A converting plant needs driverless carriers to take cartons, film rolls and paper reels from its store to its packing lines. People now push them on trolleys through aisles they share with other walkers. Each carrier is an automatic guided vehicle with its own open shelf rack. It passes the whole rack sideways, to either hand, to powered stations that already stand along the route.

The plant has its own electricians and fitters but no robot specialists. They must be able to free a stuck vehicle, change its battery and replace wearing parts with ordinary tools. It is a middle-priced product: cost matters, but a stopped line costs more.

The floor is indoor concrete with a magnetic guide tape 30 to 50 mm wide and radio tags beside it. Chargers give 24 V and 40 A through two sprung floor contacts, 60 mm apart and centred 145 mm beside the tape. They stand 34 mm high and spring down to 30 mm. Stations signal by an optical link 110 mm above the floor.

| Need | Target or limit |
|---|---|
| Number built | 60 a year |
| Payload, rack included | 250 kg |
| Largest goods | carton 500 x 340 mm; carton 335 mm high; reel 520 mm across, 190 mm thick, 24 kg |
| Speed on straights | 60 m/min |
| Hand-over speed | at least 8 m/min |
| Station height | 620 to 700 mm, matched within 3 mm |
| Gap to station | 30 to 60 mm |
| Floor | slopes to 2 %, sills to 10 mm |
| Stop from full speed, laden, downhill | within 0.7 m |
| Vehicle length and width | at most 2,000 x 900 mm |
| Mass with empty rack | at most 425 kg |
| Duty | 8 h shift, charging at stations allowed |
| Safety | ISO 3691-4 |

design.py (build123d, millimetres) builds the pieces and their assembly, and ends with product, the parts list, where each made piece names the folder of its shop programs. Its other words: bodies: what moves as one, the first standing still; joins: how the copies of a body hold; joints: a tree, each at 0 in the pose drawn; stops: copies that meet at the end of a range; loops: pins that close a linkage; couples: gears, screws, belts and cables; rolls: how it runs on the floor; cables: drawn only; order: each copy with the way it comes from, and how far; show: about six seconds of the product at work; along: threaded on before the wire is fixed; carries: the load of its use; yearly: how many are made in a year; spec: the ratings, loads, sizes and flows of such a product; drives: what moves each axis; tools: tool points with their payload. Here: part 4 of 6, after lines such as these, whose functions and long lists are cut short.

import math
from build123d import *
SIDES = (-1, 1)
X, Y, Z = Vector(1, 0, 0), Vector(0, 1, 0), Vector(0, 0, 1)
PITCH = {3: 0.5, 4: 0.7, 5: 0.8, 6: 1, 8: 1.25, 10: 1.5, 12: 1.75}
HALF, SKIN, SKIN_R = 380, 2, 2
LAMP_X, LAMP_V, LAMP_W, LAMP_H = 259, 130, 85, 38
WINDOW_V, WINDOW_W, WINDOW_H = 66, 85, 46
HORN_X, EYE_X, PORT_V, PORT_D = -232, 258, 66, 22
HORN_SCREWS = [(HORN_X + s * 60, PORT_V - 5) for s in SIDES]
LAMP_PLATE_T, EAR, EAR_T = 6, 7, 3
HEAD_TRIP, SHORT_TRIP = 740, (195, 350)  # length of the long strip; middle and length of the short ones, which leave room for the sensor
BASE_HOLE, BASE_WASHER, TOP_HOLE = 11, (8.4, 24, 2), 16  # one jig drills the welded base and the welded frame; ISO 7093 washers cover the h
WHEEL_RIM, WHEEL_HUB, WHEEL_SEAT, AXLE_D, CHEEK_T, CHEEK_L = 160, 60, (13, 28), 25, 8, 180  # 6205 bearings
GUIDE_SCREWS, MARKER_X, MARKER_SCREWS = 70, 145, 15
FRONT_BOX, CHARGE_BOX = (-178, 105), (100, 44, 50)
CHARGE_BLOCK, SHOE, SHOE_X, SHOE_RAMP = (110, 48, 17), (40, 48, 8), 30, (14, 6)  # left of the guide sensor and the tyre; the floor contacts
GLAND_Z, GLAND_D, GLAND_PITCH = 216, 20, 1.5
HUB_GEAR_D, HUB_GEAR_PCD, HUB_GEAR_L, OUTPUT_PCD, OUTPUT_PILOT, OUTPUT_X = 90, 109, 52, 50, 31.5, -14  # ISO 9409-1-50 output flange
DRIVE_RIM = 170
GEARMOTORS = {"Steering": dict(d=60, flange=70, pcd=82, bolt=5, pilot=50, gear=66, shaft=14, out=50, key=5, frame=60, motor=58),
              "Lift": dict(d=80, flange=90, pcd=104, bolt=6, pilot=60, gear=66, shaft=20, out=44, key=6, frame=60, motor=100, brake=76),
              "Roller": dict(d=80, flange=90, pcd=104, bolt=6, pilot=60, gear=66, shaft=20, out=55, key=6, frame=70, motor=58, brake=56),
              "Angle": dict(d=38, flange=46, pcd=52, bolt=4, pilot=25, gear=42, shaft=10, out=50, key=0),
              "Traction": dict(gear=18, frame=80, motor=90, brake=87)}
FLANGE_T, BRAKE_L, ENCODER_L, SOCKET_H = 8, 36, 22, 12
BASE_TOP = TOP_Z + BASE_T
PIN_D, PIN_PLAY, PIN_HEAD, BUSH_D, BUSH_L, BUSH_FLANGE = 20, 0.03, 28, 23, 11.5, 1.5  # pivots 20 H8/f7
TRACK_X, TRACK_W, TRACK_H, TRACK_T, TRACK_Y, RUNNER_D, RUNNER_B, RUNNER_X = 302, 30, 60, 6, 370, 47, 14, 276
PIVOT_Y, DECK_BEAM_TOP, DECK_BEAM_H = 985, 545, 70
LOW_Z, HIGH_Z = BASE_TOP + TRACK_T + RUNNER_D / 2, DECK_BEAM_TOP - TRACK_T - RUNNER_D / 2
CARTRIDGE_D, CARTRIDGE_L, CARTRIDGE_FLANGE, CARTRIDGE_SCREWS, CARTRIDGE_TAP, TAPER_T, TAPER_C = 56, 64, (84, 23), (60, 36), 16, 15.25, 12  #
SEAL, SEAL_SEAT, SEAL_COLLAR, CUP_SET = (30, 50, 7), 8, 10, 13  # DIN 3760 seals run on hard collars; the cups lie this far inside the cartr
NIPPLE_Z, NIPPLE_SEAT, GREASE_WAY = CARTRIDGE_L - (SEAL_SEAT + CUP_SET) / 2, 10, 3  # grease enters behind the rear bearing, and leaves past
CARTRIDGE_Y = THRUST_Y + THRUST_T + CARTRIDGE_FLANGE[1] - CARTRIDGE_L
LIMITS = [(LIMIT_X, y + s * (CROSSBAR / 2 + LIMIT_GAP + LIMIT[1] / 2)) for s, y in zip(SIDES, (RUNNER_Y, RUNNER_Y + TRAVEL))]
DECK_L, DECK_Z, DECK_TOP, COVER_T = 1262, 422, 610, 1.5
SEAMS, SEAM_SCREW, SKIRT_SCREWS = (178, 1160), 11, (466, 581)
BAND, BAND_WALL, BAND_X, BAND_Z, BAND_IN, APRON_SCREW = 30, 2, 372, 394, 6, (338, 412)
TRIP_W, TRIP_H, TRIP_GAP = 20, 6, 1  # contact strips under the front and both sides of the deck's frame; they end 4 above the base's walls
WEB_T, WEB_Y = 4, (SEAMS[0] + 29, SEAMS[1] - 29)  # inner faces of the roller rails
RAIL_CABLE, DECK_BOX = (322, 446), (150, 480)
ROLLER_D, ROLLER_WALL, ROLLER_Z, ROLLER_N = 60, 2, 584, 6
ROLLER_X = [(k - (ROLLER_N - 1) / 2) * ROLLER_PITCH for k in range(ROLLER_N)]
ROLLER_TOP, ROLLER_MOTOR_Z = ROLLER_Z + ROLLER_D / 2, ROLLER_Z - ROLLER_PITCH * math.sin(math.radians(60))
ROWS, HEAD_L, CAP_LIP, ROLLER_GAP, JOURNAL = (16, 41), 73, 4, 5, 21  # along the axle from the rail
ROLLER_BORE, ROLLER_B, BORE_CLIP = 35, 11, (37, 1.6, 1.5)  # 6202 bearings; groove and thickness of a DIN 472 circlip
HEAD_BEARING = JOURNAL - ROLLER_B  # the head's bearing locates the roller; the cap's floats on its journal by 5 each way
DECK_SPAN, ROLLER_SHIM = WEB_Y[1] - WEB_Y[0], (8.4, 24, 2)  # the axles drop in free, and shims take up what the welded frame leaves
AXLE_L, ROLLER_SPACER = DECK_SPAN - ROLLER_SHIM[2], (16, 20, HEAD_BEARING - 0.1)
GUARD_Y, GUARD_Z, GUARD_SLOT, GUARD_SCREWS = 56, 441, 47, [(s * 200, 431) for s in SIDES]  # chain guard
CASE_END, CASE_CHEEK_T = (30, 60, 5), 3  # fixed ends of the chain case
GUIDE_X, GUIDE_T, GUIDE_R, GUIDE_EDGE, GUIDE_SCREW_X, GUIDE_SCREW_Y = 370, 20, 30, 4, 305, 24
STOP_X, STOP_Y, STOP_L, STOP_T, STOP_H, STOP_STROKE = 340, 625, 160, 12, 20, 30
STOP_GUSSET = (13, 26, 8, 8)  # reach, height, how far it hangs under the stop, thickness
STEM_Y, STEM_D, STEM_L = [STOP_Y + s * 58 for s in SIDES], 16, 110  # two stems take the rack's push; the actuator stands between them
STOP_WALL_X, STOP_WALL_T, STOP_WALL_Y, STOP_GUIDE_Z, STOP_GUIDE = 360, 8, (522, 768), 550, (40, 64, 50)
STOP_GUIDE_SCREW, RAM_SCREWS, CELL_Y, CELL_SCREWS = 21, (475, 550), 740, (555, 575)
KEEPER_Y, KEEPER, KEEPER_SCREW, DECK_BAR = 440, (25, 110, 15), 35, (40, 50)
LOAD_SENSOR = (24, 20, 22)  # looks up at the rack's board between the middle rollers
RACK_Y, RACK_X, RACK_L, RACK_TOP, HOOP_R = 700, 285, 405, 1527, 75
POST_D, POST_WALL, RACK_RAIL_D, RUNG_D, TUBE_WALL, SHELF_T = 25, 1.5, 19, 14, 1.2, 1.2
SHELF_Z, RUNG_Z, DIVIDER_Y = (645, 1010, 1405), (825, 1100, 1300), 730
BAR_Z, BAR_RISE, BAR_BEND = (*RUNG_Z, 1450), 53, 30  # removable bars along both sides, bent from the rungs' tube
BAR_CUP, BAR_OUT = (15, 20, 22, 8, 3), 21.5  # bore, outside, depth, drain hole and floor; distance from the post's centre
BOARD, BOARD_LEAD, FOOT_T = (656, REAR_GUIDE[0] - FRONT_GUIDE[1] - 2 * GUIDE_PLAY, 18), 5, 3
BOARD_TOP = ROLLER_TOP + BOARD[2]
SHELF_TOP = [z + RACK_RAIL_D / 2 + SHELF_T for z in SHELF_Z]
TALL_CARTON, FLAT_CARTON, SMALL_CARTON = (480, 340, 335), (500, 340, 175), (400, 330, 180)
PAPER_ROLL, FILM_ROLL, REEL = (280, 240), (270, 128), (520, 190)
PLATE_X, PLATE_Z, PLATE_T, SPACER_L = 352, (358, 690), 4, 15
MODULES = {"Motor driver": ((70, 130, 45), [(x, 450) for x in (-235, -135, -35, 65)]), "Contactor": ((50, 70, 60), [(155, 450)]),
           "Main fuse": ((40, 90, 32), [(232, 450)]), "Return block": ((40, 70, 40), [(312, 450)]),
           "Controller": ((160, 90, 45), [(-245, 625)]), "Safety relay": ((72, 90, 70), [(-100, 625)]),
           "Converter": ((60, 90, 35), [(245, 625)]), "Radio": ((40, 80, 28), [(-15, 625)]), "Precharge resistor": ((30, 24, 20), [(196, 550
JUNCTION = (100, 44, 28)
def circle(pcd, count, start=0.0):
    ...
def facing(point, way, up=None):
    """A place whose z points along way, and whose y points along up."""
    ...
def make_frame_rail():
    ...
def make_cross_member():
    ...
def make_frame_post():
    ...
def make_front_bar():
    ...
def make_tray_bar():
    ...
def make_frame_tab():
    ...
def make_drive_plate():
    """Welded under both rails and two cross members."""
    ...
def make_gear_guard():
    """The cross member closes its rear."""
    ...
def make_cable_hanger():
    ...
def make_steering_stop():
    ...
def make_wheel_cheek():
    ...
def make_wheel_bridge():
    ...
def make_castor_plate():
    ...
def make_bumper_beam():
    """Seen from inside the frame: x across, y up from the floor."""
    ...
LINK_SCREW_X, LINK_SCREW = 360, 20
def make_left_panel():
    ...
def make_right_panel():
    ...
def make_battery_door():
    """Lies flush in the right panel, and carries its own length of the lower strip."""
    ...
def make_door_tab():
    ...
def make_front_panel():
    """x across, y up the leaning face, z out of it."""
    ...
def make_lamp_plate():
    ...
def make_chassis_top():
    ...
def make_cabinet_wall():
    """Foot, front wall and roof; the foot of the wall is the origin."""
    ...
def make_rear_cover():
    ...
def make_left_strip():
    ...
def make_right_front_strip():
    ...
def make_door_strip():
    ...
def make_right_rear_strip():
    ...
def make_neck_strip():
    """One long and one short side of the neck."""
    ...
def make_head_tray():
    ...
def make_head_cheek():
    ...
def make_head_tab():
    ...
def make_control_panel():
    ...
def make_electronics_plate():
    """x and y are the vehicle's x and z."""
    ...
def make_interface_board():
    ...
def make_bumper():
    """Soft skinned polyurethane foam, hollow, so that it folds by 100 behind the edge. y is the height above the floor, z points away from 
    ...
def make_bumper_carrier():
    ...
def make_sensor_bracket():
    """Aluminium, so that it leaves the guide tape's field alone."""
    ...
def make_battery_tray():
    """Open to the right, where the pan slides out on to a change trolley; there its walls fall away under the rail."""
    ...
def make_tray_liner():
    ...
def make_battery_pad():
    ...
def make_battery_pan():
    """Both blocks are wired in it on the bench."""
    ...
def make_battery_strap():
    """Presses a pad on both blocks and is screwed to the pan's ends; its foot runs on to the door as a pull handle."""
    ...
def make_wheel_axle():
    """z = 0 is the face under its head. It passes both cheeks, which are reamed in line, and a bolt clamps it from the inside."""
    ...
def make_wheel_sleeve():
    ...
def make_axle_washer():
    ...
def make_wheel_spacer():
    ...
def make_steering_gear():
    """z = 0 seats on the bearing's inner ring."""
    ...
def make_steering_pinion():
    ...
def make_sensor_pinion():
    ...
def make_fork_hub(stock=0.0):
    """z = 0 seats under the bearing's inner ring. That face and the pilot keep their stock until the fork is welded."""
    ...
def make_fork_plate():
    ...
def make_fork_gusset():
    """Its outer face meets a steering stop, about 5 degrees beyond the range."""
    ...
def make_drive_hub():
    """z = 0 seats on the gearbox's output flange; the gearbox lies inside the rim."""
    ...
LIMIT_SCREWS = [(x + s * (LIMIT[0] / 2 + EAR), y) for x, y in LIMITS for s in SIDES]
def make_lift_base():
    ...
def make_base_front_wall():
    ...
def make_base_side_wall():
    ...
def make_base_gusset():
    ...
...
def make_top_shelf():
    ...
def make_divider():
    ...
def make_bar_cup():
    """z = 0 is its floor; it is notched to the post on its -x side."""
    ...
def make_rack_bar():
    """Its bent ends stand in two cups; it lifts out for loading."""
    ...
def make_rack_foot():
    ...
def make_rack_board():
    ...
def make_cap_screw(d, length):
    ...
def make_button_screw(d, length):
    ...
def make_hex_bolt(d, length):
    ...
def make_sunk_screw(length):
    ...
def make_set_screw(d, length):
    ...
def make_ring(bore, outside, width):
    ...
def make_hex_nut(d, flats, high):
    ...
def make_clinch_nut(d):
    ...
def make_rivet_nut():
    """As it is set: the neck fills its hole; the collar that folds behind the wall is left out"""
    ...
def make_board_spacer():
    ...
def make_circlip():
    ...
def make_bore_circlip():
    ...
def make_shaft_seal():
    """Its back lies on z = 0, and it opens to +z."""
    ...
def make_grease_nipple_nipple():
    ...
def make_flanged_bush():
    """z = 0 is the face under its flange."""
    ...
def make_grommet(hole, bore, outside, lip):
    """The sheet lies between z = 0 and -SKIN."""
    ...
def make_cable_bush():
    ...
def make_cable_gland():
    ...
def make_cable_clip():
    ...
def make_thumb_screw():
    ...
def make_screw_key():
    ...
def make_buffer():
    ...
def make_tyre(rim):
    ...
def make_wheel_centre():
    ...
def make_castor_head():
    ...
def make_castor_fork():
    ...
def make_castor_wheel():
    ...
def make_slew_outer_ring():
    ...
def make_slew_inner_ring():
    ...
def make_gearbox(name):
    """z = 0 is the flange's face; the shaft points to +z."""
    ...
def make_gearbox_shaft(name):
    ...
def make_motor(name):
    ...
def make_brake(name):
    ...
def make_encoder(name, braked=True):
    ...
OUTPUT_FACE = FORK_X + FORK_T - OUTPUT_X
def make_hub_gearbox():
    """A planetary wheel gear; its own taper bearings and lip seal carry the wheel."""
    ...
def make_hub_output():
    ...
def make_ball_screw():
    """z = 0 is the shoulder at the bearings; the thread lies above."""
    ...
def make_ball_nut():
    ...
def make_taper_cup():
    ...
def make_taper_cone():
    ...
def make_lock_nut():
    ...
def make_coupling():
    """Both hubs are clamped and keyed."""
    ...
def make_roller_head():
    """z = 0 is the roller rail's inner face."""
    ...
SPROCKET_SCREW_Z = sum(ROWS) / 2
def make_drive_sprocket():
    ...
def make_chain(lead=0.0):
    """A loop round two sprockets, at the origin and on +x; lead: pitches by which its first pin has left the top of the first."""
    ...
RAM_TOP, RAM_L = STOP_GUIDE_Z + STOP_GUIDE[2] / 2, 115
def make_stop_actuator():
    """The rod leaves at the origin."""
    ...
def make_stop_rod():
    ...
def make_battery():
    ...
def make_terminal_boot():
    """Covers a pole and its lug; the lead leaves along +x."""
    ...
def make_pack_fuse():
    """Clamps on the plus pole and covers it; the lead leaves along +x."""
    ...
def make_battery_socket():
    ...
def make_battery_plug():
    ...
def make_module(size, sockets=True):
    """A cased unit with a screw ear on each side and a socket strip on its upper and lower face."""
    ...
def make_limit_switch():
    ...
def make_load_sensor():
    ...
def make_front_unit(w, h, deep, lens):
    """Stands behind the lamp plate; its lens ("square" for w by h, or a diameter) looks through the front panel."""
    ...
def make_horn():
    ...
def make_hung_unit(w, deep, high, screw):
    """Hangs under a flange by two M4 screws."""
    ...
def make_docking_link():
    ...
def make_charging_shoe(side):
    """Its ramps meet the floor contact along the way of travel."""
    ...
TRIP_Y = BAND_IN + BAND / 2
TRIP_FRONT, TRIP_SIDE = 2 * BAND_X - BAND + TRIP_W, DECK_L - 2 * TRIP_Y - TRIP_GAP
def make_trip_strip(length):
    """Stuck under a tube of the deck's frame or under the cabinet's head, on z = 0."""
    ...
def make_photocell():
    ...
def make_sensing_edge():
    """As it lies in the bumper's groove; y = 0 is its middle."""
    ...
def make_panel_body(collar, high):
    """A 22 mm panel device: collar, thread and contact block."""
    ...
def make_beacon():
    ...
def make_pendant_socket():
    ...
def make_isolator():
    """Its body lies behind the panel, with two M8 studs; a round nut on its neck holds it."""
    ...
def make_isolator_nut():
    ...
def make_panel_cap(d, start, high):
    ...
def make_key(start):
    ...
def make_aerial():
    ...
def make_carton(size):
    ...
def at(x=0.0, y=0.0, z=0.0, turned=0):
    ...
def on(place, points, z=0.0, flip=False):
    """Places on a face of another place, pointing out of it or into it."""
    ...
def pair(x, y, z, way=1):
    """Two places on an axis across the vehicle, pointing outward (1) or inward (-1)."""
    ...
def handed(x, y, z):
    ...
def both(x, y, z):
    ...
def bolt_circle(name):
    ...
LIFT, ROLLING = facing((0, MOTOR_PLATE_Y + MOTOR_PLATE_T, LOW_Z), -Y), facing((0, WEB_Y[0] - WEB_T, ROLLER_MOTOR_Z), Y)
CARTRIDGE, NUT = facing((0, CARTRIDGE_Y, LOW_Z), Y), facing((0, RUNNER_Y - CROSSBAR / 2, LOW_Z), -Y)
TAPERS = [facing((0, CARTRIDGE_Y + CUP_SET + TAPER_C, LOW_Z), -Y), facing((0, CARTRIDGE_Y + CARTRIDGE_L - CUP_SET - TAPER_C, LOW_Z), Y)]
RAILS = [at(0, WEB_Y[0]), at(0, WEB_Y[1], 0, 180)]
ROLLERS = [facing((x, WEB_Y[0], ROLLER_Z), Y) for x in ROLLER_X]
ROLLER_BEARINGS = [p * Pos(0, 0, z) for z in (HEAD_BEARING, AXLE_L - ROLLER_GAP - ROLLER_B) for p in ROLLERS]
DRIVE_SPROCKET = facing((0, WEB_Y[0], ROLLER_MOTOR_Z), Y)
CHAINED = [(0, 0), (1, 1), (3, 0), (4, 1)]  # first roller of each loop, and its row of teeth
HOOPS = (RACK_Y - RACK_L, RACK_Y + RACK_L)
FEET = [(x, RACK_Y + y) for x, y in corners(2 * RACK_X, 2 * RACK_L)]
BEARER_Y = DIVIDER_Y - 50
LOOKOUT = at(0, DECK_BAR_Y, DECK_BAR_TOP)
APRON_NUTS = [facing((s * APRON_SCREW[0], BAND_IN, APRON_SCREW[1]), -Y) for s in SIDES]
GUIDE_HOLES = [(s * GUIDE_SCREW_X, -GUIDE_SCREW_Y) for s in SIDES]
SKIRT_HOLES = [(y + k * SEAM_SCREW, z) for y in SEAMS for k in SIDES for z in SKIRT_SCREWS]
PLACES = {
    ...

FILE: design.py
    "Seal collar": [p * Pos(0, 0, TAPER_T) for p in TAPERS], "Shaft seal": [q for z in (SEAL_SEAT, CARTRIDGE_L - SEAL_SEAT + SEAL[2]) for q in on(CARTRIDGE, [(0, 0)], z, True)],
    "Grease nipple": [at(0, CARTRIDGE_Y + NIPPLE_Z, LOW_Z + CARTRIDGE_FLANGE[0] / 2, 90)],
    "Lift gearbox": [LIFT], "Lift motor": [LIFT], "Lift brake": [LIFT], "Lift encoder": [LIFT], "Lift shaft": [LIFT],
    "Lift motor screw": on(LIFT, bolt_circle("Lift"), -FLANGE_T, True),
    "Limit switch": on(at(), LIMITS, BASE_TOP), "Limit switch screw": on(at(), LIMIT_SCREWS, BASE_TOP + EAR_T),
    # deck
    "Deck side tube": [at(s * (BAND_X - BAND / 2), DECK_L / 2, BAND_Z + BAND / 2, 90 * s) for s in SIDES],
    "Deck end tube": [at(0, BAND_IN + BAND / 2, BAND_Z + BAND / 2), at(0, DECK_L - BAND_IN - BAND / 2, BAND_Z + BAND / 2, 180)],
    "Front trip strip": [at(0, TRIP_Y, BAND_Z)], "Side trip strip": [at(s * (BAND_X - BAND / 2), TRIP_Y + TRIP_W / 2 + TRIP_GAP + TRIP_SIDE / 2, BAND_Z, 90) for s in SIDES],
    "Roller rail": RAILS, "Left beam": [at(-TRACK_X, sum(WEB_Y) / 2, DECK_BEAM_TOP, 180)], "Right beam": [at(TRACK_X, sum(WEB_Y) / 2, DECK_BEAM_TOP)],
    "Deck bar": [at(0, DECK_BAR_Y, DECK_BAR_TOP - DECK_BAR[1] / 2)],
    "Load sensor": [LOOKOUT], "Load sensor screw": on(LOOKOUT, [(s * (LOAD_SENSOR[0] / 2 + EAR), 0) for s in SIDES], EAR_T),
    "Runner keeper": both(TRACK_X - TRACK_T - KEEPER[0] / 2, KEEPER_Y, KEEPER_Z), "Keeper screw": [p for k in SIDES for p in pair(TRACK_X, KEEPER_Y + k * KEEPER_SCREW, KEEPER_Z)],
    "Rail nut": [q for p in RAILS for q in on(p, GUIDE_HOLES, DECK_TOP - COVER_T - WEB_T, True)] + on(ROLLING, bolt_circle("Roller"), WEB_T),
    "Cable bush": [p * facing((s * RAIL_CABLE[0], 0, RAIL_CABLE[1]), -Y) for p in RAILS for s in SIDES],
    "Roller head": ROLLERS, "Roller tube": [p * Pos(0, 0, HEAD_L) for p in ROLLERS], "Roller cap": [q for p in ROLLERS for q in on(p, [(0, 0)], AXLE_L - ROLLER_GAP, True)],
    "Roller axle": [p * Pos(0, 0, AXLE_L / 2) for p in ROLLERS], "Roller inner ring": ROLLER_BEARINGS, "Roller outer ring": ROLLER_BEARINGS,
    "Roller spacer": [p * Pos(0, 0, HEAD_BEARING - ROLLER_SPACER[2]) for p in ROLLERS], "Roller circlip": [p * Pos(0, 0, HEAD_BEARING - BORE_CLIP[2] - 0.05) for p in ROLLERS],
    "Roller shim": [p * Pos(0, 0, AXLE_L) for p in ROLLERS], "Roller screw": [p * facing((x, -WEB_T, ROLLER_Z), -Y) for p in RAILS for x in ROLLER_X],
    "Roller gearbox": [ROLLING], "Roller motor": [ROLLING], "Roller brake": [ROLLING], "Roller encoder": [ROLLING], "Roller shaft": [ROLLING],
    "Roller motor screw": on(ROLLING, bolt_circle("Roller"), -FLANGE_T, True),
    "Drive sprocket": [DRIVE_SPROCKET], "Sprocket set screw": [DRIVE_SPROCKET * facing((0, -GEARMOTORS["Roller"]["shaft"] / 2 - 10, SPROCKET_SCREW_Z), -Y)],
    "Roller chain": [facing((ROLLER_X[k], WEB_Y[0] + ROWS[row], ROLLER_Z), -Y) for k, row in CHAINED],
    "Motor chain": [facing((ROLLER_X[2 + row], WEB_Y[0] + ROWS[row], ROLLER_Z), s * Y) * Rot(0, 0, -60) for row, s in enumerate(SIDES)],
    "Chain guard": RAILS[:1], "Guard screw": [facing((x, WEB_Y[0] + COVER_T, z), Y) for x, z in GUARD_SCREWS],
    "Chain case end": [at(s * (TRACK_X + CASE_END[0]), WEB_Y[0] + (GUARD_Y - CASE_CHEEK_T) / 2, DECK_BEAM_TOP - CASE_END[2], 90 + 90 * s) for s in SIDES],
    "Chain case cheek": [facing((0, WEB_Y[0] + GUARD_Y - CASE_CHEEK_T / 2, 0), -s * Y) for s in SIDES],
    "Stop wall": both(STOP_WALL_X + STOP_WALL_T / 2, 0, 0), "Stop guide": [p for y in STEM_Y for p in handed(STOP_X, y, STOP_GUIDE_Z)],
    "Stop rib": [facing((0, y - k * STOP_WALL_T / 2, 0), -s * Y) for k, y in zip(SIDES, STOP_WALL_Y) for s in SIDES],
    "Stop guide screw": [p for y, z in STOP_WALL_SCREWS[5] for p in pair(STOP_WALL_X + STOP_WALL_T, y, z)],
    "Stop actuator": handed(STOP_X, STOP_Y, RAM_TOP), "Stop rod": both(STOP_X, STOP_Y, RAM_TOP),
    "Photocell": [at(s * STOP_WALL_X, CELL_Y, CELL_SCREWS[0], 90 + 90 * s) for s in SIDES],
    "Actuator screw": [p for y, z in STOP_WALL_SCREWS[4] for p in pair(STOP_WALL_X + STOP_WALL_T, y, z)],
    "Stop stem": [p for y in STEM_Y for p in both(STOP_X, y, ROLLER_TOP)], "Load stop": both(STOP_X, STOP_Y, ROLLER_TOP),

    "Stop gusset": [facing((s * (STOP_X + STOP_T / 2), STOP_Y, ROLLER_TOP - STOP_GUSSET[2]), -s * Y) for s in SIDES],
    "Stop screw": [p for y in (*STEM_Y, STOP_Y) for p in both(STOP_X, y, ROLLER_TOP + STOP_H)],
    "Deck front cover": [at()], "Deck rear cover": [at(0, DECK_L, 0, 180)], "Deck skirt": handed(HALF, sum(SEAMS) / 2, 0),
    "Skirt screw": [p for y, z in SKIRT_HOLES for p in pair(HALF, y, z)],
    "Apron nut": APRON_NUTS, "Apron": [facing((0, BAND_IN - RIVET_NUT_HEAD, 0), -Y)], "Apron screw": [p * Pos(0, 0, RIVET_NUT_HEAD + COVER_T) for p in APRON_NUTS],
    "Front guide": [RAILS[0] * Pos(0, 0, DECK_TOP)], "Rear guide": [RAILS[1] * Pos(0, 0, DECK_TOP)],
    **{name: [q for p in RAILS for q in on(p, GUIDE_HOLES, DECK_TOP + GUIDE_T - GUIDE_BORE[1] + z)] for name, z in (("Guide washer", 0), ("Guide screw", 1.6))},
    # rack and its goods
    "Rack board": [at(0, RACK_Y, ROLLER_TOP)], "Rack foot": on(at(), FEET, BOARD_TOP), "Foot screw": on(at(), FEET, ROLLER_TOP + 0.5, True),
    "Rack hoop": [at(0, y, BOARD_TOP + FOOT_T) for y in HOOPS],
    "Rack rung": [at(-RACK_X, y, z) for y in HOOPS for z in RUNG_Z] + [at(-RACK_X, HOOPS[1], SHELF_Z[2])],
    "Rack cross rail": [at(-RACK_X, y, z) for y in HOOPS for z in SHELF_Z[:2]] + [at(-RACK_X, y, SHELF_Z[2]) for y in (HOOPS[0], DIVIDER_Y)],
    "Rack side rail": [at(s * RACK_X, HOOPS[0], z, 90) for z in SHELF_Z[:2] for s in SIDES], "Rack top rail": [at(s * RACK_X, HOOPS[0], SHELF_Z[2], 90) for s in SIDES],
    "Rack rear rail": [at(s * RACK_X, DIVIDER_Y, SHELF_Z[2], 90) for s in SIDES],
    "Shelf bearer": [facing((-RACK_X, BEARER_Y, z), -Y) for z in SHELF_Z[:2]], "Divider post": [Plane((s * RACK_X, DIVIDER_Y, SHELF_Z[1]), Z, Y).location for s in SIDES],
    **{name: [at(0, RACK_Y, z - SHELF_T)] for name, z in zip(("Bottom shelf", "Middle shelf", "Top shelf"), SHELF_TOP)},
    "Divider": [facing((0, DIVIDER_Y, SHELF_TOP[1]), -Y)],
    "Bar cup": [p for y in HOOPS for z in BAR_Z for p in handed(RACK_X + BAR_OUT, y, z - BAR_RISE)],
    "Rack bar": [p for z in BAR_Z for p in handed(RACK_X + BAR_OUT, RACK_Y, z - BAR_RISE)],
    "Tall carton": on(at(), [(35, 490), (35, 880)], SHELF_TOP[0]), "Flat carton": on(at(), [(0, 915)], SHELF_TOP[1]),
    "Small carton": [at(0, 915, SHELF_TOP[1] + FLAT_CARTON[2])], "Paper roll": [at(145, 470, SHELF_TOP[1])],
    "Film roll": [at(-140, 470, SHELF_TOP[1]), at(140, 470, SHELF_TOP[1] + PAPER_ROLL[1])], "Paper reel": [at(0, 580, SHELF_TOP[2])],
}


def placed(piece, name):
    return [place * piece for place in PLACES[name]]


if __name__ == "__main__":
    assembly = Compound(children=[
        *placed(make_frame_rail(), "Frame rail"),  # Frame rail
        *placed(make_cross_member(), "Cross member"),  # Cross member
        *placed(make_frame_post(), "Frame post"),  # Frame post
        *placed(make_front_bar(), "Front bar"),  # Front bar
        *placed(make_tray_bar(), "Tray bar"),  # Tray bar
        *placed(make_frame_tab(), "Frame tab"),  # Frame tab
        *placed(make_drive_plate(), "Drive plate"),  # Drive plate
        *placed(make_steering_stop(), "Steering stop"),  # Steering stop
        *placed(make_wheel_cheek(), "Wheel cheek"),  # Wheel cheek
        *placed(make_wheel_bridge(), "Wheel bridge"),  # Wheel bridge
        *placed(make_castor_plate(), "Castor plate"),  # Castor plate
        *placed(make_bumper_beam(), "Bumper beam"),  # Bumper beam
        *placed(make_cable_hanger(), "Cable hanger"),  # Cable hanger
        *placed(make_left_panel(), "Left panel"),  # Left panel
        *placed(make_right_panel(), "Right panel"),  # Right panel
        *placed(make_front_panel(), "Front panel"),  # Front panel
        *placed(make_chassis_top(), "Chassis top"),  # Chassis top
        *placed(make_cabinet_wall(), "Cabinet wall"),  # Cabinet wall
        *placed(make_clinch_nut(5), "Wall foot nut"),  # Wall foot nut
        *placed(make_button_screw(5, 8), "Wall foot screw"),  # Wall foot screw
        *placed(make_neck_strip(), "Neck strip"),  # Neck strip
        *placed(make_head_tray(), "Head tray"),  # Head tray
        *placed(make_head_cheek(), "Head cheek"),  # Head cheek
        *placed(make_head_tab(), "Head tab"),  # Head tab
        *placed(make_door_tab(), "Door tab"),  # Door tab
        *placed(make_battery_door(), "Battery door"),  # Battery door
        *placed(make_button_screw(5, 8), "Door screw"),  # Door screw
        *placed(make_clinch_nut(5), "Panel nut"),  # Panel nut
        *placed(make_left_strip(), "Left strip"),  # Left strip
        *placed(make_right_front_strip(), "Right front strip"),  # Right front strip
        *placed(make_door_strip(), "Door strip"),  # Door strip
        *placed(make_right_rear_strip(), "Right rear strip"),  # Right rear strip
        *placed(make_cap_screw(5, 8), "Strip screw"),  # Strip screw
        *placed(make_rear_cover(), "Rear cover"),  # Rear cover
        *placed(make_button_screw(5, 8), "Cover screw"),  # Cover screw
        *placed(make_control_panel(), "Control panel"),  # Control panel
        *placed(make_button_screw(4, 8), "Panel screw"),  # Panel screw
        *placed(make_bumper(), "Bumper"),  # Bumper
        *placed(make_bumper_carrier(), "Bumper carrier"),  # Bumper carrier
        *placed(make_sensing_edge(), "Sensing edge"),  # Sensing edge
        *placed(make_cap_screw(8, 16), "Bumper screw"),  # Bumper screw
        *placed(make_wheel_centre(), "Wheel centre"),  # Wheel centre
        *placed(make_tyre(WHEEL_RIM), "Wheel tyre"),  # Wheel tyre
        *placed(make_ring(AXLE_D, 33.9, 15), "Wheel inner ring"),  # Wheel inner ring
        *placed(make_ring(34, 52, 15), "Wheel outer ring"),  # Wheel outer ring
        *placed(make_wheel_axle(), "Wheel axle"),  # Wheel axle
        *placed(make_wheel_spacer(), "Wheel spacer"),  # Wheel spacer
        *placed(make_wheel_sleeve(), "Wheel sleeve"),  # Wheel sleeve
        *placed(make_axle_washer(), "Axle washer"),  # Axle washer
        *placed(make_hex_bolt(12, 30), "Axle bolt"),  # Axle bolt
        *placed(make_castor_head(), "Castor head"),  # Castor head
        *placed(make_castor_fork(), "Castor fork"),  # Castor fork
        *placed(make_castor_wheel(), "Castor wheel"),  # Castor wheel
        *placed(make_cap_screw(8, 20), "Castor screw"),  # Castor screw
        *placed(make_slew_outer_ring(), "Slewing outer ring"),  # Slewing outer ring
        *placed(make_slew_inner_ring(), "Slewing inner ring"),  # Slewing inner ring
        *placed(make_cap_screw(5, 25), "Slewing screw"),  # Slewing screw
        *placed(make_steering_gear(), "Steering gear"),  # Steering gear
        *placed(make_cap_screw(5, 60), "Gear screw"),  # Gear screw
        *placed(make_fork_hub(), "Fork hub"),  # Fork hub
        *placed(make_fork_plate(), "Fork plate"),  # Fork plate
        *placed(make_fork_gusset(), "Fork gusset"),  # Fork gusset
        *placed(make_gearbox("Steering"), "Steering gearbox"),  # Steering gearbox
        *placed(make_motor("Steering"), "Steering motor"),  # Steering motor
        *placed(make_encoder("Steering", False), "Steering encoder"),  # Steering encoder
        *placed(make_gearbox_shaft("Steering"), "Steering shaft"),  # Steering shaft
        *placed(make_cap_screw(5, 16), "Steering screw"),  # Steering screw
        *placed(make_gearbox("Angle"), "Angle sensor"),  # Angle sensor
        *placed(make_gearbox_shaft("Angle"), "Angle sensor shaft"),  # Angle sensor shaft
        *placed(make_cap_screw(4, 16), "Angle sensor screw"),  # Angle sensor screw
        *placed(make_steering_pinion(), "Steering pinion"),  # Steering pinion
        *placed(make_sensor_pinion(), "Sensor pinion"),  # Sensor pinion
        *placed(make_set_screw(5, 10), "Pinion set screw"),  # Pinion set screw
        *placed(make_gear_guard(), "Gear guard"),  # Gear guard
        *placed(make_cap_screw(5, 10), "Gear guard screw"),  # Gear guard screw
        *placed(make_grommet(40, 32, 45, 2), "Guard grommet"),  # Guard grommet
        *placed(make_cable_clip(), "Cable clip"),  # Cable clip
        *placed(make_button_screw(5, 8), "Cable clip screw"),  # Cable clip screw
        *placed(make_clinch_nut(5), "Cable clip nut"),  # Cable clip nut
        *placed(make_cable_gland(), "Cable gland"),  # Cable gland
        *placed(make_hub_gearbox(), "Traction gearbox"),  # Traction gearbox
        *placed(make_motor("Traction"), "Traction motor"),  # Traction motor
        *placed(make_brake("Traction"), "Traction brake"),  # Traction brake
        *placed(make_encoder("Traction"), "Traction encoder"),  # Traction encoder
        *placed(make_hub_output(), "Traction output"),  # Traction output
        *placed(make_cap_screw(5, 16), "Traction screw"),  # Traction screw
        *placed(make_drive_hub(), "Drive hub"),  # Drive hub
        *placed(make_tyre(DRIVE_RIM), "Drive tyre"),  # Drive tyre
        *placed(make_cap_screw(6, 20), "Hub screw"),  # Hub screw
        *placed(make_battery_tray(), "Battery tray"),  # Battery tray
        *placed(make_tray_liner(), "Tray liner"),  # Tray liner
        *placed(make_battery_pan(), "Battery pan"),  # Battery pan
        *placed(make_battery_pad(), "Battery pad"),  # Battery pad
        *placed(make_battery(), "Battery"),  # Battery
        *placed(make_terminal_boot(), "Terminal boot"),  # Terminal boot
        *placed(make_pack_fuse(), "Pack fuse"),  # Pack fuse
        *placed(make_battery_strap(), "Battery strap"),  # Battery strap
        *placed(make_cap_screw(5, 6), "Strap screw"),  # Strap screw
        *placed(make_battery_socket(), "Battery socket"),  # Battery socket
        *placed(make_cap_screw(4, 25), "Socket screw"),  # Socket screw
        *placed(make_battery_plug(), "Battery plug"),  # Battery plug
        *placed(make_thumb_screw(), "Thumb screw"),  # Thumb screw
        *placed(make_cap_screw(8, 16), "Tray screw"),  # Tray screw
        *placed(make_sensor_bracket(), "Sensor bracket"),  # Sensor bracket
        *placed(make_cap_screw(5, 8), "Bracket screw"),  # Bracket screw
        *placed(make_hung_unit(165, 30, 25, GUIDE_SCREWS), "Guide sensor"),  # Guide sensor
        *placed(make_hung_unit(50, 36, 25, MARKER_SCREWS), "Marker sensor"),  # Marker sensor
        *placed(make_hung_unit(*CHARGE_BLOCK, MARKER_SCREWS), "Charging block"),  # Charging block
        *placed(make_charging_shoe(-1), "Plus shoe"),  # Plus shoe
        *placed(make_charging_shoe(1), "Minus shoe"),  # Minus shoe
        *placed(make_cap_screw(4, 10), "Floor sensor screw"),  # Floor sensor screw
        *placed(make_module(JUNCTION), "Junction box"),  # Junction box
        *placed(make_cap_screw(4, 8), "Junction screw"),  # Junction screw
        *placed(make_module(CHARGE_BOX), "Charge relay"),  # Charge relay
        *placed(make_cap_screw(4, 8), "Charge relay screw"),  # Charge relay screw
        *placed(make_docking_link(), "Docking link"),  # Docking link
        *placed(make_button_screw(4, 10), "Link screw"),  # Link screw
        *placed(make_lamp_plate(), "Lamp plate"),  # Lamp plate
        *placed(make_button_screw(4, 8), "Face screw"),  # Face screw
        *placed(make_front_unit(LAMP_W, LAMP_H, 18, "square"), "Amber lamp"),  # Amber lamp
        *placed(make_front_unit(WINDOW_W, WINDOW_H, 26, "square"), "Obstacle sensor"),  # Obstacle sensor
        *placed(make_front_unit(30, 30, 20, PORT_D), "Corner sensor"),  # Corner sensor
        *placed(make_cap_screw(4, 8), "Lamp screw"),  # Lamp screw
        *placed(make_horn(), "Horn"),  # Horn
        *placed(make_button_screw(4, 16), "Horn screw"),  # Horn screw
        *placed(make_isolator(), "Isolator"),  # Isolator
        *placed(make_isolator_nut(), "Isolator nut"),  # Isolator nut
        *placed(make_panel_body(26, 2), "Height sensor"),  # Height sensor
        *placed(make_trip_strip(HEAD_TRIP), "Head trip strip"),  # Head trip strip
        *placed(make_trip_strip(SHORT_TRIP[1]), "Short trip strip"),  # Short trip strip
        *placed(make_panel_body(30, 10), "Stop button"),  # Stop button
        *placed(make_panel_cap(40, 10, 14), "Stop button head"),  # Stop button head
        *placed(make_panel_body(29, 8), "Push button"),  # Push button
        *placed(make_panel_cap(22, 8, 3), "Push button cap"),  # Push button cap
        *placed(make_beacon(), "Beacon"),  # Beacon
        *placed(make_panel_body(29, 8), "Key switch"),  # Key switch
        *placed(make_key(8), "Switch key"),  # Switch key
        *placed(make_aerial(), "Aerial"),  # Aerial
        *placed(make_panel_body(29, 8), "Release button"),  # Release button
        *placed(make_panel_cap(22, 8, 3), "Release button cap"),  # Release button cap
        *placed(make_pendant_socket(), "Pendant socket"),  # Pendant socket
        *placed(make_hex_nut(22, 27, 4), "Device nut"),  # Device nut
        *placed(make_grommet(40, 32, 45, 2), "Grommet"),  # Grommet
        *placed(make_electronics_plate(), "Electronics plate"),  # Electronics plate
        *placed(make_hex_nut(5, 8, SPACER_L), "Plate spacer"),  # Plate spacer
        *placed(make_button_screw(5, 8), "Wall screw"),  # Wall screw
        *placed(make_cap_screw(5, 10), "Plate screw"),  # Plate screw
        *placed(make_module(MODULES["Motor driver"][0]), "Motor driver"),  # Motor driver
        *placed(make_module(MODULES["Contactor"][0]), "Contactor"),  # Contactor
        *placed(make_module(MODULES["Main fuse"][0]), "Main fuse"),  # Main fuse
        *placed(make_module(MODULES["Return block"][0]), "Return block"),  # Return block
        *placed(make_module(MODULES["Controller"][0]), "Controller"),  # Controller
        *placed(make_module(MODULES["Safety relay"][0]), "Safety relay"),  # Safety relay
        *placed(make_module(MODULES["Converter"][0]), "Converter"),  # Converter
        *placed(make_module(MODULES["Radio"][0]), "Radio"),  # Radio
        *placed(make_module(MODULES["Precharge resistor"][0]), "Precharge resistor"),  # Precharge resistor
        *placed(make_cap_screw(4, 8), "Module screw"),  # Module screw
        *placed(make_board_spacer(), "Board spacer"),  # Board spacer
        *placed(make_interface_board(), "Interface board"),  # Interface board
        *placed(make_cap_screw(3, 6), "Board screw"),  # Board screw
        *placed(make_lift_base(), "Lift base"),  # Lift base
        *placed(make_ring(*BASE_WASHER), "Base washer"),  # Base washer
        *placed(make_hex_bolt(8, 20), "Base bolt"),  # Base bolt
        *placed(make_base_front_wall(), "Base front wall"),  # Base front wall
        *placed(make_base_side_wall(), "Base side wall"),  # Base side wall
        *placed(make_base_gusset(), "Base gusset"),  # Base gusset
        *placed(make_eye_lug(), "Eye lug"),  # Eye lug
        *placed(make_cap_screw(10, 12), "Lug screw"),  # Lug screw
        *placed(make_side_tube(), "Side tube"),  # Side tube
        *placed(make_lower_track(), "Lower track"),  # Lower track
        *placed(make_base_bar(), "Base bar"),  # Base bar
        *placed(make_thrust_rib(), "Thrust rib"),  # Thrust rib
        *placed(make_thrust_plate(), "Thrust plate"),  # Thrust plate
        *placed(make_motor_plate(), "Motor plate"),  # Motor plate
        *placed(make_base_lug(), "Base lug"),  # Base lug
        *placed(make_deck_lug(), "Deck lug"),  # Deck lug
        *placed(make_buffer(), "Deck buffer"),  # Deck buffer
        *placed(make_scissor_arm(), "Scissor arm"),  # Scissor arm
        *placed(make_arm_boss(), "Arm boss"),  # Arm boss
        *placed(make_outer_tie(), "Outer tie"),  # Outer tie
        *placed(make_inner_tie(), "Inner tie"),  # Inner tie
        *placed(make_flanged_bush(), "Arm bush"),  # Arm bush
        *placed(make_pivot_pin(), "Pivot pin"),  # Pivot pin
        *placed(make_deck_pin(), "Deck pin"),  # Deck pin
        *placed(make_pin_cover(), "Pin cover"),  # Pin cover
        *placed(make_cap_screw(5, 8), "Pin cover screw"),  # Pin cover screw
        *placed(make_centre_pin(), "Centre pin"),  # Centre pin
        *placed(make_runner_pin(), "Runner pin"),  # Runner pin
        *placed(make_carriage_pin(), "Carriage pin"),  # Carriage pin
        *placed(make_cap_screw(6, 45), "Carriage screw"),  # Carriage screw
        *placed(make_ring(28.9, RUNNER_D, RUNNER_B), "Runner"),  # Runner
        *placed(make_ring(PIN_D, 28.8, RUNNER_B), "Runner inner ring"),  # Runner inner ring
        *placed(make_circlip(), "Circlip"),  # Circlip
        *placed(make_crossbar(), "Crossbar"),  # Crossbar
        *placed(make_ball_nut(), "Ball nut"),  # Ball nut
        *placed(make_cap_screw(6, 20), "Ball nut screw"),  # Ball nut screw
        *placed(make_ball_screw(), "Ball screw"),  # Ball screw
        *placed(make_screw_key(), "Screw key"),  # Screw key
        *placed(make_bearing_cartridge(), "Bearing cartridge"),  # Bearing cartridge
        *placed(make_cap_screw(6, 25), "Cartridge screw"),  # Cartridge screw
        *placed(make_taper_cup(), "Thrust cup"),  # Thrust cup
        *placed(make_taper_cone(), "Thrust cone"),  # Thrust cone
        *placed(make_seal_collar(), "Seal collar"),  # Seal collar
        *placed(make_shaft_seal(), "Shaft seal"),  # Shaft seal
        *placed(make_grease_nipple_nipple(), "Grease nipple"),  # Grease nipple
        *placed(make_lock_nut(), "Lock nut"),  # Lock nut
        *placed(make_coupling(), "Coupling"),  # Coupling
        *placed(make_gearbox("Lift"), "Lift gearbox"),  # Lift gearbox
        *placed(make_motor("Lift"), "Lift motor"),  # Lift motor
        *placed(make_brake("Lift"), "Lift brake"),  # Lift brake
        *placed(make_encoder("Lift"), "Lift encoder"),  # Lift encoder
        *placed(make_gearbox_shaft("Lift"), "Lift shaft"),  # Lift shaft
        *placed(make_cap_screw(6, 16), "Lift motor screw"),  # Lift motor screw
        *placed(make_limit_switch(), "Limit switch"),  # Limit switch
        *placed(make_cap_screw(4, 8), "Limit switch screw"),  # Limit switch screw
        *placed(make_deck_side_tube(), "Deck side tube"),  # Deck side tube
        *placed(make_deck_end_tube(), "Deck end tube"),  # Deck end tube
        *placed(make_trip_strip(TRIP_FRONT), "Front trip strip"),  # Front trip strip
        *placed(make_trip_strip(TRIP_SIDE), "Side trip strip"),  # Side trip strip
        *placed(make_roller_rail(), "Roller rail"),  # Roller rail
        *placed(make_left_beam(), "Left beam"),  # Left beam
        *placed(make_right_beam(), "Right beam"),  # Right beam
        *placed(make_deck_bar(), "Deck bar"),  # Deck bar
        *placed(make_deck_leg(), "Deck leg"),  # Deck leg
        *placed(make_load_sensor(), "Load sensor"),  # Load sensor
        *placed(make_cap_screw(4, 8), "Load sensor screw"),  # Load sensor screw
        *placed(make_runner_keeper(), "Runner keeper"),  # Runner keeper
        *placed(make_cap_screw(6, 20), "Keeper screw"),  # Keeper screw
        *placed(make_clinch_nut(6), "Rail nut"),  # Rail nut
        *placed(make_cable_bush(), "Cable bush"),  # Cable bush
        *placed(make_roller_head(), "Roller head"),  # Roller head
        *placed(make_roller_tube(), "Roller tube"),  # Roller tube
        *placed(make_roller_cap(), "Roller cap"),  # Roller cap
        *placed(make_roller_axle(), "Roller axle"),  # Roller axle
        *placed(make_roller_spacer(), "Roller spacer"),  # Roller spacer
        *placed(make_bore_circlip(), "Roller circlip"),  # Roller circlip
        *placed(make_ring(*ROLLER_SHIM), "Roller shim"),  # Roller shim
        *placed(make_ring(15, 21.4, ROLLER_B), "Roller inner ring"),  # Roller inner ring
        *placed(make_ring(21.5, ROLLER_BORE, ROLLER_B), "Roller outer ring"),  # Roller outer ring
        *placed(make_cap_screw(8, 20), "Roller screw"),  # Roller screw
        *placed(make_gearbox("Roller"), "Roller gearbox"),  # Roller gearbox
        *placed(make_motor("Roller"), "Roller motor"),  # Roller motor
        *placed(make_brake("Roller"), "Roller brake"),  # Roller brake
        *placed(make_encoder("Roller"), "Roller encoder"),  # Roller encoder
        *placed(make_gearbox_shaft("Roller"), "Roller shaft"),  # Roller shaft
        *placed(make_cap_screw(6, 16), "Roller motor screw"),  # Roller motor screw
        *placed(make_drive_sprocket(), "Drive sprocket"),  # Drive sprocket
        *placed(make_set_screw(6, 10), "Sprocket set screw"),  # Sprocket set screw
        *placed(make_chain(), "Roller chain"),  # Roller chain
        *placed(make_chain(2 / 3), "Motor chain"),  # Motor chain
        *placed(make_chain_guard(), "Chain guard"),  # Chain guard
        *placed(make_cap_screw(4, 6), "Guard screw"),  # Guard screw
        *placed(make_chain_case_end(), "Chain case end"),  # Chain case end
        *placed(make_chain_case_cheek(), "Chain case cheek"),  # Chain case cheek
        *placed(make_stop_wall(), "Stop wall"),  # Stop wall
        *placed(make_stop_rib(), "Stop rib"),  # Stop rib
        *placed(make_stop_guide(), "Stop guide"),  # Stop guide
        *placed(make_cap_screw(5, 20), "Stop guide screw"),  # Stop guide screw
        *placed(make_stop_actuator(), "Stop actuator"),  # Stop actuator
        *placed(make_stop_rod(), "Stop rod"),  # Stop rod
        *placed(make_photocell(), "Photocell"),  # Photocell
        *placed(make_cap_screw(4, 16), "Actuator screw"),  # Actuator screw
        *placed(make_stop_stem(), "Stop stem"),  # Stop stem
        *placed(make_load_stop(), "Load stop"),  # Load stop
        *placed(make_stop_gusset(), "Stop gusset"),  # Stop gusset
        *placed(make_button_screw(5, 30), "Stop screw"),  # Stop screw
        *placed(make_deck_front_cover(), "Deck front cover"),  # Deck front cover
        *placed(make_deck_rear_cover(), "Deck rear cover"),  # Deck rear cover
        *placed(make_deck_skirt(), "Deck skirt"),  # Deck skirt
        *placed(make_button_screw(4, 8), "Skirt screw"),  # Skirt screw
        *placed(make_apron(), "Apron"),  # Apron
        *placed(make_button_screw(4, 12), "Apron screw"),  # Apron screw
        *placed(make_rivet_nut(), "Apron nut"),  # Apron nut
        *placed(make_front_guide(), "Front guide"),  # Front guide
        *placed(make_rear_guide(), "Rear guide"),  # Rear guide
        *placed(make_ring(6.4, 12, 1.6), "Guide washer"),  # Guide washer
        *placed(make_cap_screw(6, 25), "Guide screw"),  # Guide screw
        *placed(make_rack_board(), "Rack board"),  # Rack board
        *placed(make_rack_foot(), "Rack foot"),  # Rack foot
        *placed(make_sunk_screw(25), "Foot screw"),  # Foot screw
        *placed(make_rack_hoop(), "Rack hoop"),  # Rack hoop
        *placed(make_rack_rung(), "Rack rung"),  # Rack rung
        *placed(make_rack_cross_rail(), "Rack cross rail"),  # Rack cross rail
        *placed(make_rack_side_rail(), "Rack side rail"),  # Rack side rail
        *placed(make_rack_top_rail(), "Rack top rail"),  # Rack top rail
        *placed(make_rack_rear_rail(), "Rack rear rail"),  # Rack rear rail
        *placed(make_shelf_bearer(), "Shelf bearer"),  # Shelf bearer
        *placed(make_divider_post(), "Divider post"),  # Divider post
        *placed(make_bottom_shelf(), "Bottom shelf"),  # Bottom shelf
        *placed(make_middle_shelf(), "Middle shelf"),  # Middle shelf
        *placed(make_top_shelf(), "Top shelf"),  # Top shelf
        *placed(make_divider(), "Divider"),  # Divider
        *placed(make_bar_cup(), "Bar cup"),  # Bar cup
        *placed(make_rack_bar(), "Rack bar"),  # Rack bar
        *placed(make_carton(TALL_CARTON), "Tall carton"),  # Tall carton
        *placed(make_carton(FLAT_CARTON), "Flat carton"),  # Flat carton
        *placed(make_carton(SMALL_CARTON), "Small carton"),  # Small carton
        *placed(make_ring(76, *PAPER_ROLL), "Paper roll"),  # Paper roll
        *placed(make_ring(76, *FILM_ROLL), "Film roll"),  # Film roll
        *placed(make_ring(150, *REEL), "Paper reel"),  # Paper reel
    ])


# ---------------------------------------------------------------- parts list

S235, S355, DC01, C45, V2A, POM = "mild steel S235", "structural steel S355", "steel DC01", "steel C45", "stainless steel 304", "acetal (POM)"
CRMO = "alloy steel 42CrMo4"  # as sold, hardened and tempered
CREAM, GREY, ZINC, BLACKENED, POLISHED = "#ebe8de paint", "#6f7f8c paint", "zinc steel", "blackened steel", "polished stainless steel"
TRACTION_UNIT = "wheel gear motor 24 V 400 W 21 A, 2500 rpm, 20:1, with spring brake 4 N m and encoder"
STEERING_UNIT = "planetary gear motor 24 V 100 W 6 A, 3000 rpm, 40:1, with encoder"
LIFT_UNIT = "planetary gear motor 24 V 400 W 21 A, 3000 rpm, 20:1, with spring brake 2 N m and encoder"
ROLLER_UNIT = "planetary gear motor 24 V 150 W 8 A, 3000 rpm, 50:1, with spring brake 1 N m and encoder"
STOP_ACTUATOR = "electric linear actuator 24 V 0.5 A, 100 N, 30 mm/s, stroke 30, with end switches and a signal contact"
ANGLE_UNIT, BALL_SCREW = "absolute multi-turn safety encoder, two channels, 24 V 1 W, shaft 10", "ball screw and nut 25 x 5, seven circuits, with wipers and safety nut, thread 185 long, 31 kN dynamic, 48 kN static"
SIDE_WHEEL, CASTOR = "polyurethane wheel 200 x 50 on cast iron, two bearing seats 52 x 15, 850 kg", "heavy compact swivel castor, polyurethane wheel 75 x 35, height 100, plate 100 x 85, 300 kg"
SLEWING, TAPER = "bolted crossed roller bearing 80 x 165 x 22, sealed, static 50.9 kN", "taper roller bearing 30204, 20 x 47 x 15.25"
TRACK_ROLLER = "ball bearing track roller 20 x 47 x 14"
CHAIN, CHARGER = "roller chain 08B-1, simplex, 32 pitches", "charging collector unit, two poles, 24 V 40 A"
ISOLATOR_UNIT, STOP_UNIT = "key battery isolator switch 24 V 100 A", "low emergency stop button M22, mushroom 40, two NC contacts 24 V 3 A"
BUTTON_UNIT, BEACON_UNIT, KEY_UNIT = "push button 22 mm, 1 NO", "amber indicator M22, 24 V 0.5 W", "key selector switch 22 mm, off, automatic and manual, 3 NO"
RELEASE_UNIT, TRIP_STRIP = "push button 22 mm, spring return, two changeover contacts 24 V 3 A", "safety contact strip 20 x 6, self-adhesive, 24 V, two channels, trips at 20 N, overtravel 3"


def made(name, material, finish):
    return {"folder": name.lower().replace(" ", "_"), "material": material, "finish": finish}


def bought(name, material, finish, grams, threads=None, **more):
    return {"bought": name, "material": material, "finish": finish, "grams": grams, **({"threads": threads} if threads else {}), **more}


def tapped(d, points, z, length, pitch=None, male=False):
    return [{"male": male, "d": d, "pitch": pitch or PITCH[d], "from": [u, v, z], "to": [u, v, z + length]} for u, v in points]


def side_tapped(d, heights, x, length):
    return [{"male": False, "d": d, "pitch": PITCH[d], "from": [x, 0, z], "to": [x + length, 0, z]} for z in heights]


PANEL_THREAD = tapped(22, [(0, 0)], -14, 13.5, 1.5, True)
PIECES = {
    "Frame rail": made("Frame rail", S235, CREAM),
    "Cross member": made("Cross member", S235, CREAM),
    "Frame post": made("Frame post", S235, CREAM),
    "Front bar": made("Front bar", S235, CREAM),
    "Tray bar": made("Tray bar", S235, CREAM),
    "Frame tab": made("Frame tab", S235, CREAM),
    "Drive plate": made("Drive plate", S235, CREAM),
    "Steering stop": made("Steering stop", S235, CREAM),
    "Wheel cheek": made("Wheel cheek", S235, CREAM),
    "Wheel bridge": made("Wheel bridge", S235, CREAM),
    "Castor plate": made("Castor plate", S235, CREAM),
    "Bumper beam": made("Bumper beam", S235, CREAM),
    "Cable hanger": made("Cable hanger", DC01, CREAM),
    "Left panel": made("Left panel", DC01, CREAM),
    "Right panel": made("Right panel", DC01, CREAM),
    "Front panel": made("Front panel", DC01, CREAM),
    "Chassis top": made("Chassis top", DC01, CREAM),
    "Cabinet wall": made("Cabinet wall", DC01, CREAM),
    "Wall foot nut": {"bought": "CLINCH M5"},
    "Wall foot screw": {"bought": "ISO7380 M5x8", "finish": "stainless steel"},
    "Neck strip": made("Neck strip", DC01, CREAM),
    "Head tray": made("Head tray", DC01, CREAM),
    "Head cheek": made("Head cheek", DC01, CREAM),
    "Head tab": made("Head tab", S235, CREAM),
    "Door tab": made("Door tab", S235, CREAM),
    "Battery door": made("Battery door", DC01, CREAM),
    "Door screw": {"bought": "ISO7380 M5x8", "finish": "stainless steel"},
    "Panel nut": {"bought": "CLINCH M5"},
    "Left strip": made("Left strip", DC01, "#9a8f7a paint"),
    "Right front strip": made("Right front strip", DC01, "#9a8f7a paint"),
    "Door strip": made("Door strip", DC01, "#9a8f7a paint"),
    "Right rear strip": made("Right rear strip", DC01, "#9a8f7a paint"),
    "Strip screw": {"bought": "ISO4762 M5x8"},
    "Rear cover": made("Rear cover", DC01, CREAM),
    "Cover screw": {"bought": "ISO7380 M5x8", "finish": "stainless steel"},
    "Control panel": made("Control panel", DC01, CREAM),
    "Panel screw": {"bought": "ISO7380 M4x8", "finish": "stainless steel"},
    "Bumper": made("Bumper", "foam", "#23262a plastic"),
    "Bumper carrier": made("Bumper carrier", S235, ZINC),
    "Sensing edge": bought("safety contact edge 20 x 12 x 1010, 24 V, two channels, trips at 50 N, bends to R30", "rubber", "black rubber", 250),
    "Bumper screw": {"bought": "ISO4762 M8x16"},
    "Wheel centre": bought(SIDE_WHEEL, "cast iron", "#d8d8d2 paint", 2900),
    "Wheel tyre": bought(SIDE_WHEEL, "polyurethane", "#8a6d45 plastic", 680),
    "Wheel inner ring": {"bought": "BEARING 6205"},
    "Wheel outer ring": {"bought": "BEARING 6205"},
    "Wheel axle": made("Wheel axle", C45, BLACKENED),
    "Wheel spacer": made("Wheel spacer", S235, ZINC),
    "Wheel sleeve": made("Wheel sleeve", S235, ZINC),
    "Axle washer": made("Axle washer", C45, BLACKENED),
    "Axle bolt": {"bought": "ISO4017 M12x30"},
    "Castor head": bought(CASTOR, "zinc steel", "zinc steel", 440),
    "Castor fork": bought(CASTOR, "zinc steel", "zinc steel", 460),
    "Castor wheel": bought(CASTOR, "polyurethane", "grey plastic", 260),
    "Castor screw": {"bought": "ISO4762 M8x20"},
    "Slewing outer ring": bought(SLEWING, "bearing steel", "ground steel", 1479),
    "Slewing inner ring": bought(SLEWING, "bearing steel", "ground steel", 1121),
    "Slewing screw": {"bought": "ISO4762 M5x25"},
    "Steering gear": made("Steering gear", C45, BLACKENED),
    "Gear screw": {"bought": "ISO4762 M5x60"},
    "Fork hub": made("Fork hub", S235, GREY),
    "Fork plate": made("Fork plate", S235, GREY),
    "Fork gusset": made("Fork gusset", S235, GREY),
    "Steering gearbox": bought(STEERING_UNIT, "steel", "steel", 1100),
    "Steering motor": bought(STEERING_UNIT, "aluminium", "black paint", 700),
    "Steering encoder": bought(STEERING_UNIT, "pa6", "red plastic", 90),
    "Steering shaft": bought(STEERING_UNIT, "steel C45", "steel", 90),
    "Steering screw": {"bought": "ISO4762 M5x16"},
    "Angle sensor": bought(ANGLE_UNIT, "aluminium", "blue paint", 170),
    "Angle sensor shaft": bought(ANGLE_UNIT, "stainless steel", "steel", 45),
    "Angle sensor screw": {"bought": "ISO4762 M4x16"},
    "Steering pinion": made("Steering pinion", C45, BLACKENED),
    "Sensor pinion": made("Sensor pinion", POM, "white plastic"),
    "Pinion set screw": {"bought": "ISO4026 M5x10"},
    "Gear guard": made("Gear guard", DC01, ZINC),
    "Gear guard screw": {"bought": "ISO4762 M5x10"},
    "Guard grommet": bought("open cable grommet, hole 40, bore 32, panel 2", "rubber", "black rubber", 5),
    "Cable clip": bought("rubber-lined steel cable clip for 10 mm, one M5 screw", "zinc steel", "zinc steel", 6.5),
    "Cable clip screw": {"bought": "ISO7380 M5x8"},
    "Cable clip nut": {"bought": "CLINCH M5"},
    "Cable gland": bought("cable gland M20 x 1.5, cable 7 to 13 mm, nylon", "PA6", "grey plastic", 11, tapped(GLAND_D, [(0, 0)], 0, -10, GLAND_PITCH, True)),
    "Traction gearbox": bought(TRACTION_UNIT, "steel", "steel", 2700),
    "Traction motor": bought(TRACTION_UNIT, "aluminium", "black paint", 2200),
    "Traction brake": bought(TRACTION_UNIT, "steel", "zinc steel", 1100),
    "Traction encoder": bought(TRACTION_UNIT, "pa6", "red plastic", 90),
    "Traction output": bought(TRACTION_UNIT, "steel", "steel", 850, tapped(6, circle(OUTPUT_PCD, 6), OUTPUT_FACE, -14)),
    "Traction screw": {"bought": "ISO4762 M5x16"},
    "Drive hub": made("Drive hub", S235, BLACKENED),
    "Drive tyre": bought("press-on polyurethane tyre 200 x 50 x 170 on a steel band, 550 kg", "polyurethane", "#8a6d45 plastic", 1100),

    "Hub screw": {"bought": "ISO4762 M6x20"},
    "Battery tray": made("Battery tray", S235, GREY),
    "Tray liner": bought("self-adhesive polyamide slide film 1 mm, cut 500 x 300", "PA6", "white plastic", 170),
    "Battery pan": made("Battery pan", S235, ZINC),
    "Battery pad": bought("self-adhesive EPDM sponge strip 40 x 4, cut 320", "foam", "black rubber", 8),
    "Battery": bought("sealed lead-acid battery 12 V 100 Ah", "ABS", "#3a3d42 plastic", 30000),
    "Terminal boot": bought("battery terminal boot for a 25 mm2 lug", "rubber", "black rubber", 7),
    "Pack fuse": bought("battery pole clamp with covered fuse 100 A, 32 V, breaks 5 kA", "PA6", "red plastic", 90),
    "Battery strap": made("Battery strap", S235, ZINC),
    "Strap screw": {"bought": "ISO4762 M5x6"},
    "Battery socket": bought("two-pole battery connector 120 A, touch-proof, fixed half", "PC", "red plastic", 90),
    "Socket screw": {"bought": "ISO4762 M4x25"},
    "Battery plug": bought("two-pole battery connector 120 A, touch-proof, free half with latch", "PC", "red plastic", 110),
    "Thumb screw": bought("knurled thumb screw M5 x 8, with collar, head 20 x 11.5", "steel", "zinc steel", 15, tapped(5, [(0, 0)], 0, -8, male=True)),
    "Tray screw": {"bought": "ISO4762 M8x16"},
    "Sensor bracket": made("Sensor bracket", "aluminium 5052-H32", "aluminium"),
    "Bracket screw": {"bought": "ISO4762 M5x8"},
    "Guide sensor": bought("magnetic guide sensor 165 x 30 x 25, 24 V 1 W, RS-485", "aluminium", "black paint", 250, tapped(4, [(s * GUIDE_SCREWS, 0) for s in SIDES], 0, -10)),
    "Marker sensor": bought("RFID floor marker reader 24 V 1 W, RS-485", "PBT", "yellow plastic", 80, tapped(4, [(s * MARKER_SCREWS, 0) for s in SIDES], 0, -10)),
    "Charging block": bought(CHARGER, "PA6", "black plastic", 110, tapped(4, [(s * MARKER_SCREWS, 0) for s in SIDES], 0, -10)),
    "Plus shoe": bought(CHARGER, "copper", "copper", 107),
    "Minus shoe": bought(CHARGER, "copper", "copper", 107),
    "Floor sensor screw": {"bought": "ISO4762 M4x10"},
    "Junction box": bought("sensor and actuator junction box 24 V 4 A, 12 keyed sockets", "PBT", "grey plastic", 220),
    "Junction screw": {"bought": "ISO4762 M4x8"},
    "Charge relay": bought("charging relay 24 V 50 A in a case, normally open, with mirror contact and 50 A fuse, coil 3 W", "PA6", "black plastic", 260),
    "Charge relay screw": {"bought": "ISO4762 M4x8"},
    "Docking link": bought("optical data link 24 V 2 W", "PC", "black plastic", 90, tapped(4, [(s * LINK_SCREW, 0) for s in SIDES], 0, -10)),
    "Link screw": {"bought": "ISO7380 M4x10", "finish": "stainless steel"},
    "Lamp plate": made("Lamp plate", S235, ZINC),
    "Face screw": {"bought": "ISO7380 M4x8", "finish": "stainless steel"},
    "Amber lamp": bought("amber turn lamp 85 x 38, 24 V 2 W", "PC", "#d2650e plastic", 70),
    "Obstacle sensor": bought("self-monitoring infrared obstacle sensor, zones 1 and 3 m, two safety outputs, axis adjustable by 10 degrees, 24 V 3 W", "PC", "#1c1a28 plastic", 200),
    "Corner sensor": bought("ultrasonic sensor 24 V 1 W", "PBT", "black plastic", 45),
    "Lamp screw": {"bought": "ISO4762 M4x8"},
    "Horn": bought("melody horn 24 V 3 W", "ABS", "black plastic", 110, tapped(4, [(x - HORN_X, 0) for x, _ in HORN_SCREWS], 0, 7)),
    "Horn screw": {"bought": "ISO7380 M4x16", "finish": "stainless steel"},
    "Isolator": bought(ISOLATOR_UNIT, "PA6", "black plastic", 130, tapped(22, [(0, 0)], -1.5, 5.5, 1.5, True)),
    "Isolator nut": bought("round front nut M22x1.5, 42 across", "PA6", "black plastic", 5, tapped(22, [(0, 0)], 0, 4, 1.5)),
    "Height sensor": bought("optical distance sensor M22, 20 to 200 mm, output 0 to 10 V, 24 V 1 W", "PBT", "black plastic", 40, PANEL_THREAD),
    "Head trip strip": bought(f"{TRIP_STRIP}, {HEAD_TRIP:g} long", "rubber", "light grey rubber", 100),
    "Short trip strip": bought(f"{TRIP_STRIP}, {SHORT_TRIP[1]:g} long", "rubber", "light grey rubber", 50),
    "Stop button": bought(STOP_UNIT, "PA6", "#e8e4d0 plastic", 42, PANEL_THREAD),
    "Stop button head": bought(STOP_UNIT, "PA6", "red plastic", 14),
    "Push button": bought(BUTTON_UNIT, "zinc", "chrome", 40, PANEL_THREAD),
    "Push button cap": bought(BUTTON_UNIT, "PA6", "white plastic", 3),
    "Beacon": bought(BEACON_UNIT, "PC", "#e89a30 plastic", 30, PANEL_THREAD),
    "Key switch": bought(KEY_UNIT, "zinc", "chrome", 55, PANEL_THREAD),
    "Switch key": bought(KEY_UNIT, "brass", "chrome", 10),
    "Aerial": bought("low radio aerial 2.4 GHz, M22 stud", "ASA", "light grey plastic", 60, PANEL_THREAD),
    "Release button": bought(RELEASE_UNIT, "zinc", "chrome", 45, PANEL_THREAD),
    "Release button cap": bought(RELEASE_UNIT, "PA6", "black plastic", 3),
    "Pendant socket": bought("circular panel socket M22 with screw cap, 12 poles, 24 V 2 A", "zinc", "chrome", 55, PANEL_THREAD),
    "Device nut": bought("hex lock nut M22x1.5", "PA6", "grey plastic", 3, tapped(22, [(0, 0)], 0, 4, 1.5)),
    "Grommet": bought("open cable grommet, hole 40, bore 32, panel 2", "rubber", "black rubber", 5),
    "Electronics plate": made("Electronics plate", "galvanised steel DX51D", ZINC),
    "Plate spacer": bought("hexagon standoff M5 x 15, tapped through", "steel", "zinc steel", 4, tapped(5, [(0, 0)], 0, SPACER_L)),
    "Wall screw": {"bought": "ISO7380 M5x8", "finish": "stainless steel"},
    "Plate screw": {"bought": "ISO4762 M5x10"},
    "Motor driver": bought("servo driver 24 V, 25 A, 50 A peak, CAN, with separate logic supply, safe torque off and safe brake output", "aluminium", "black paint", 550),
    "Contactor": bought("DC contactor 100 A with mirror contact, coil 24 V 6 W with suppressor", "PA6", "black plastic", 400),
    "Main fuse": bought("fuse block, 80 A main fuse and 10 A control fuse", "PA6", "dark grey plastic", 120),
    "Return block": bought("distribution block 125 A", "PA6", "blue plastic", 160),
    "Controller": bought("AGV controller 24 V 10 W, with CAN and RS-485 ports", "aluminium", "light grey paint", 700),
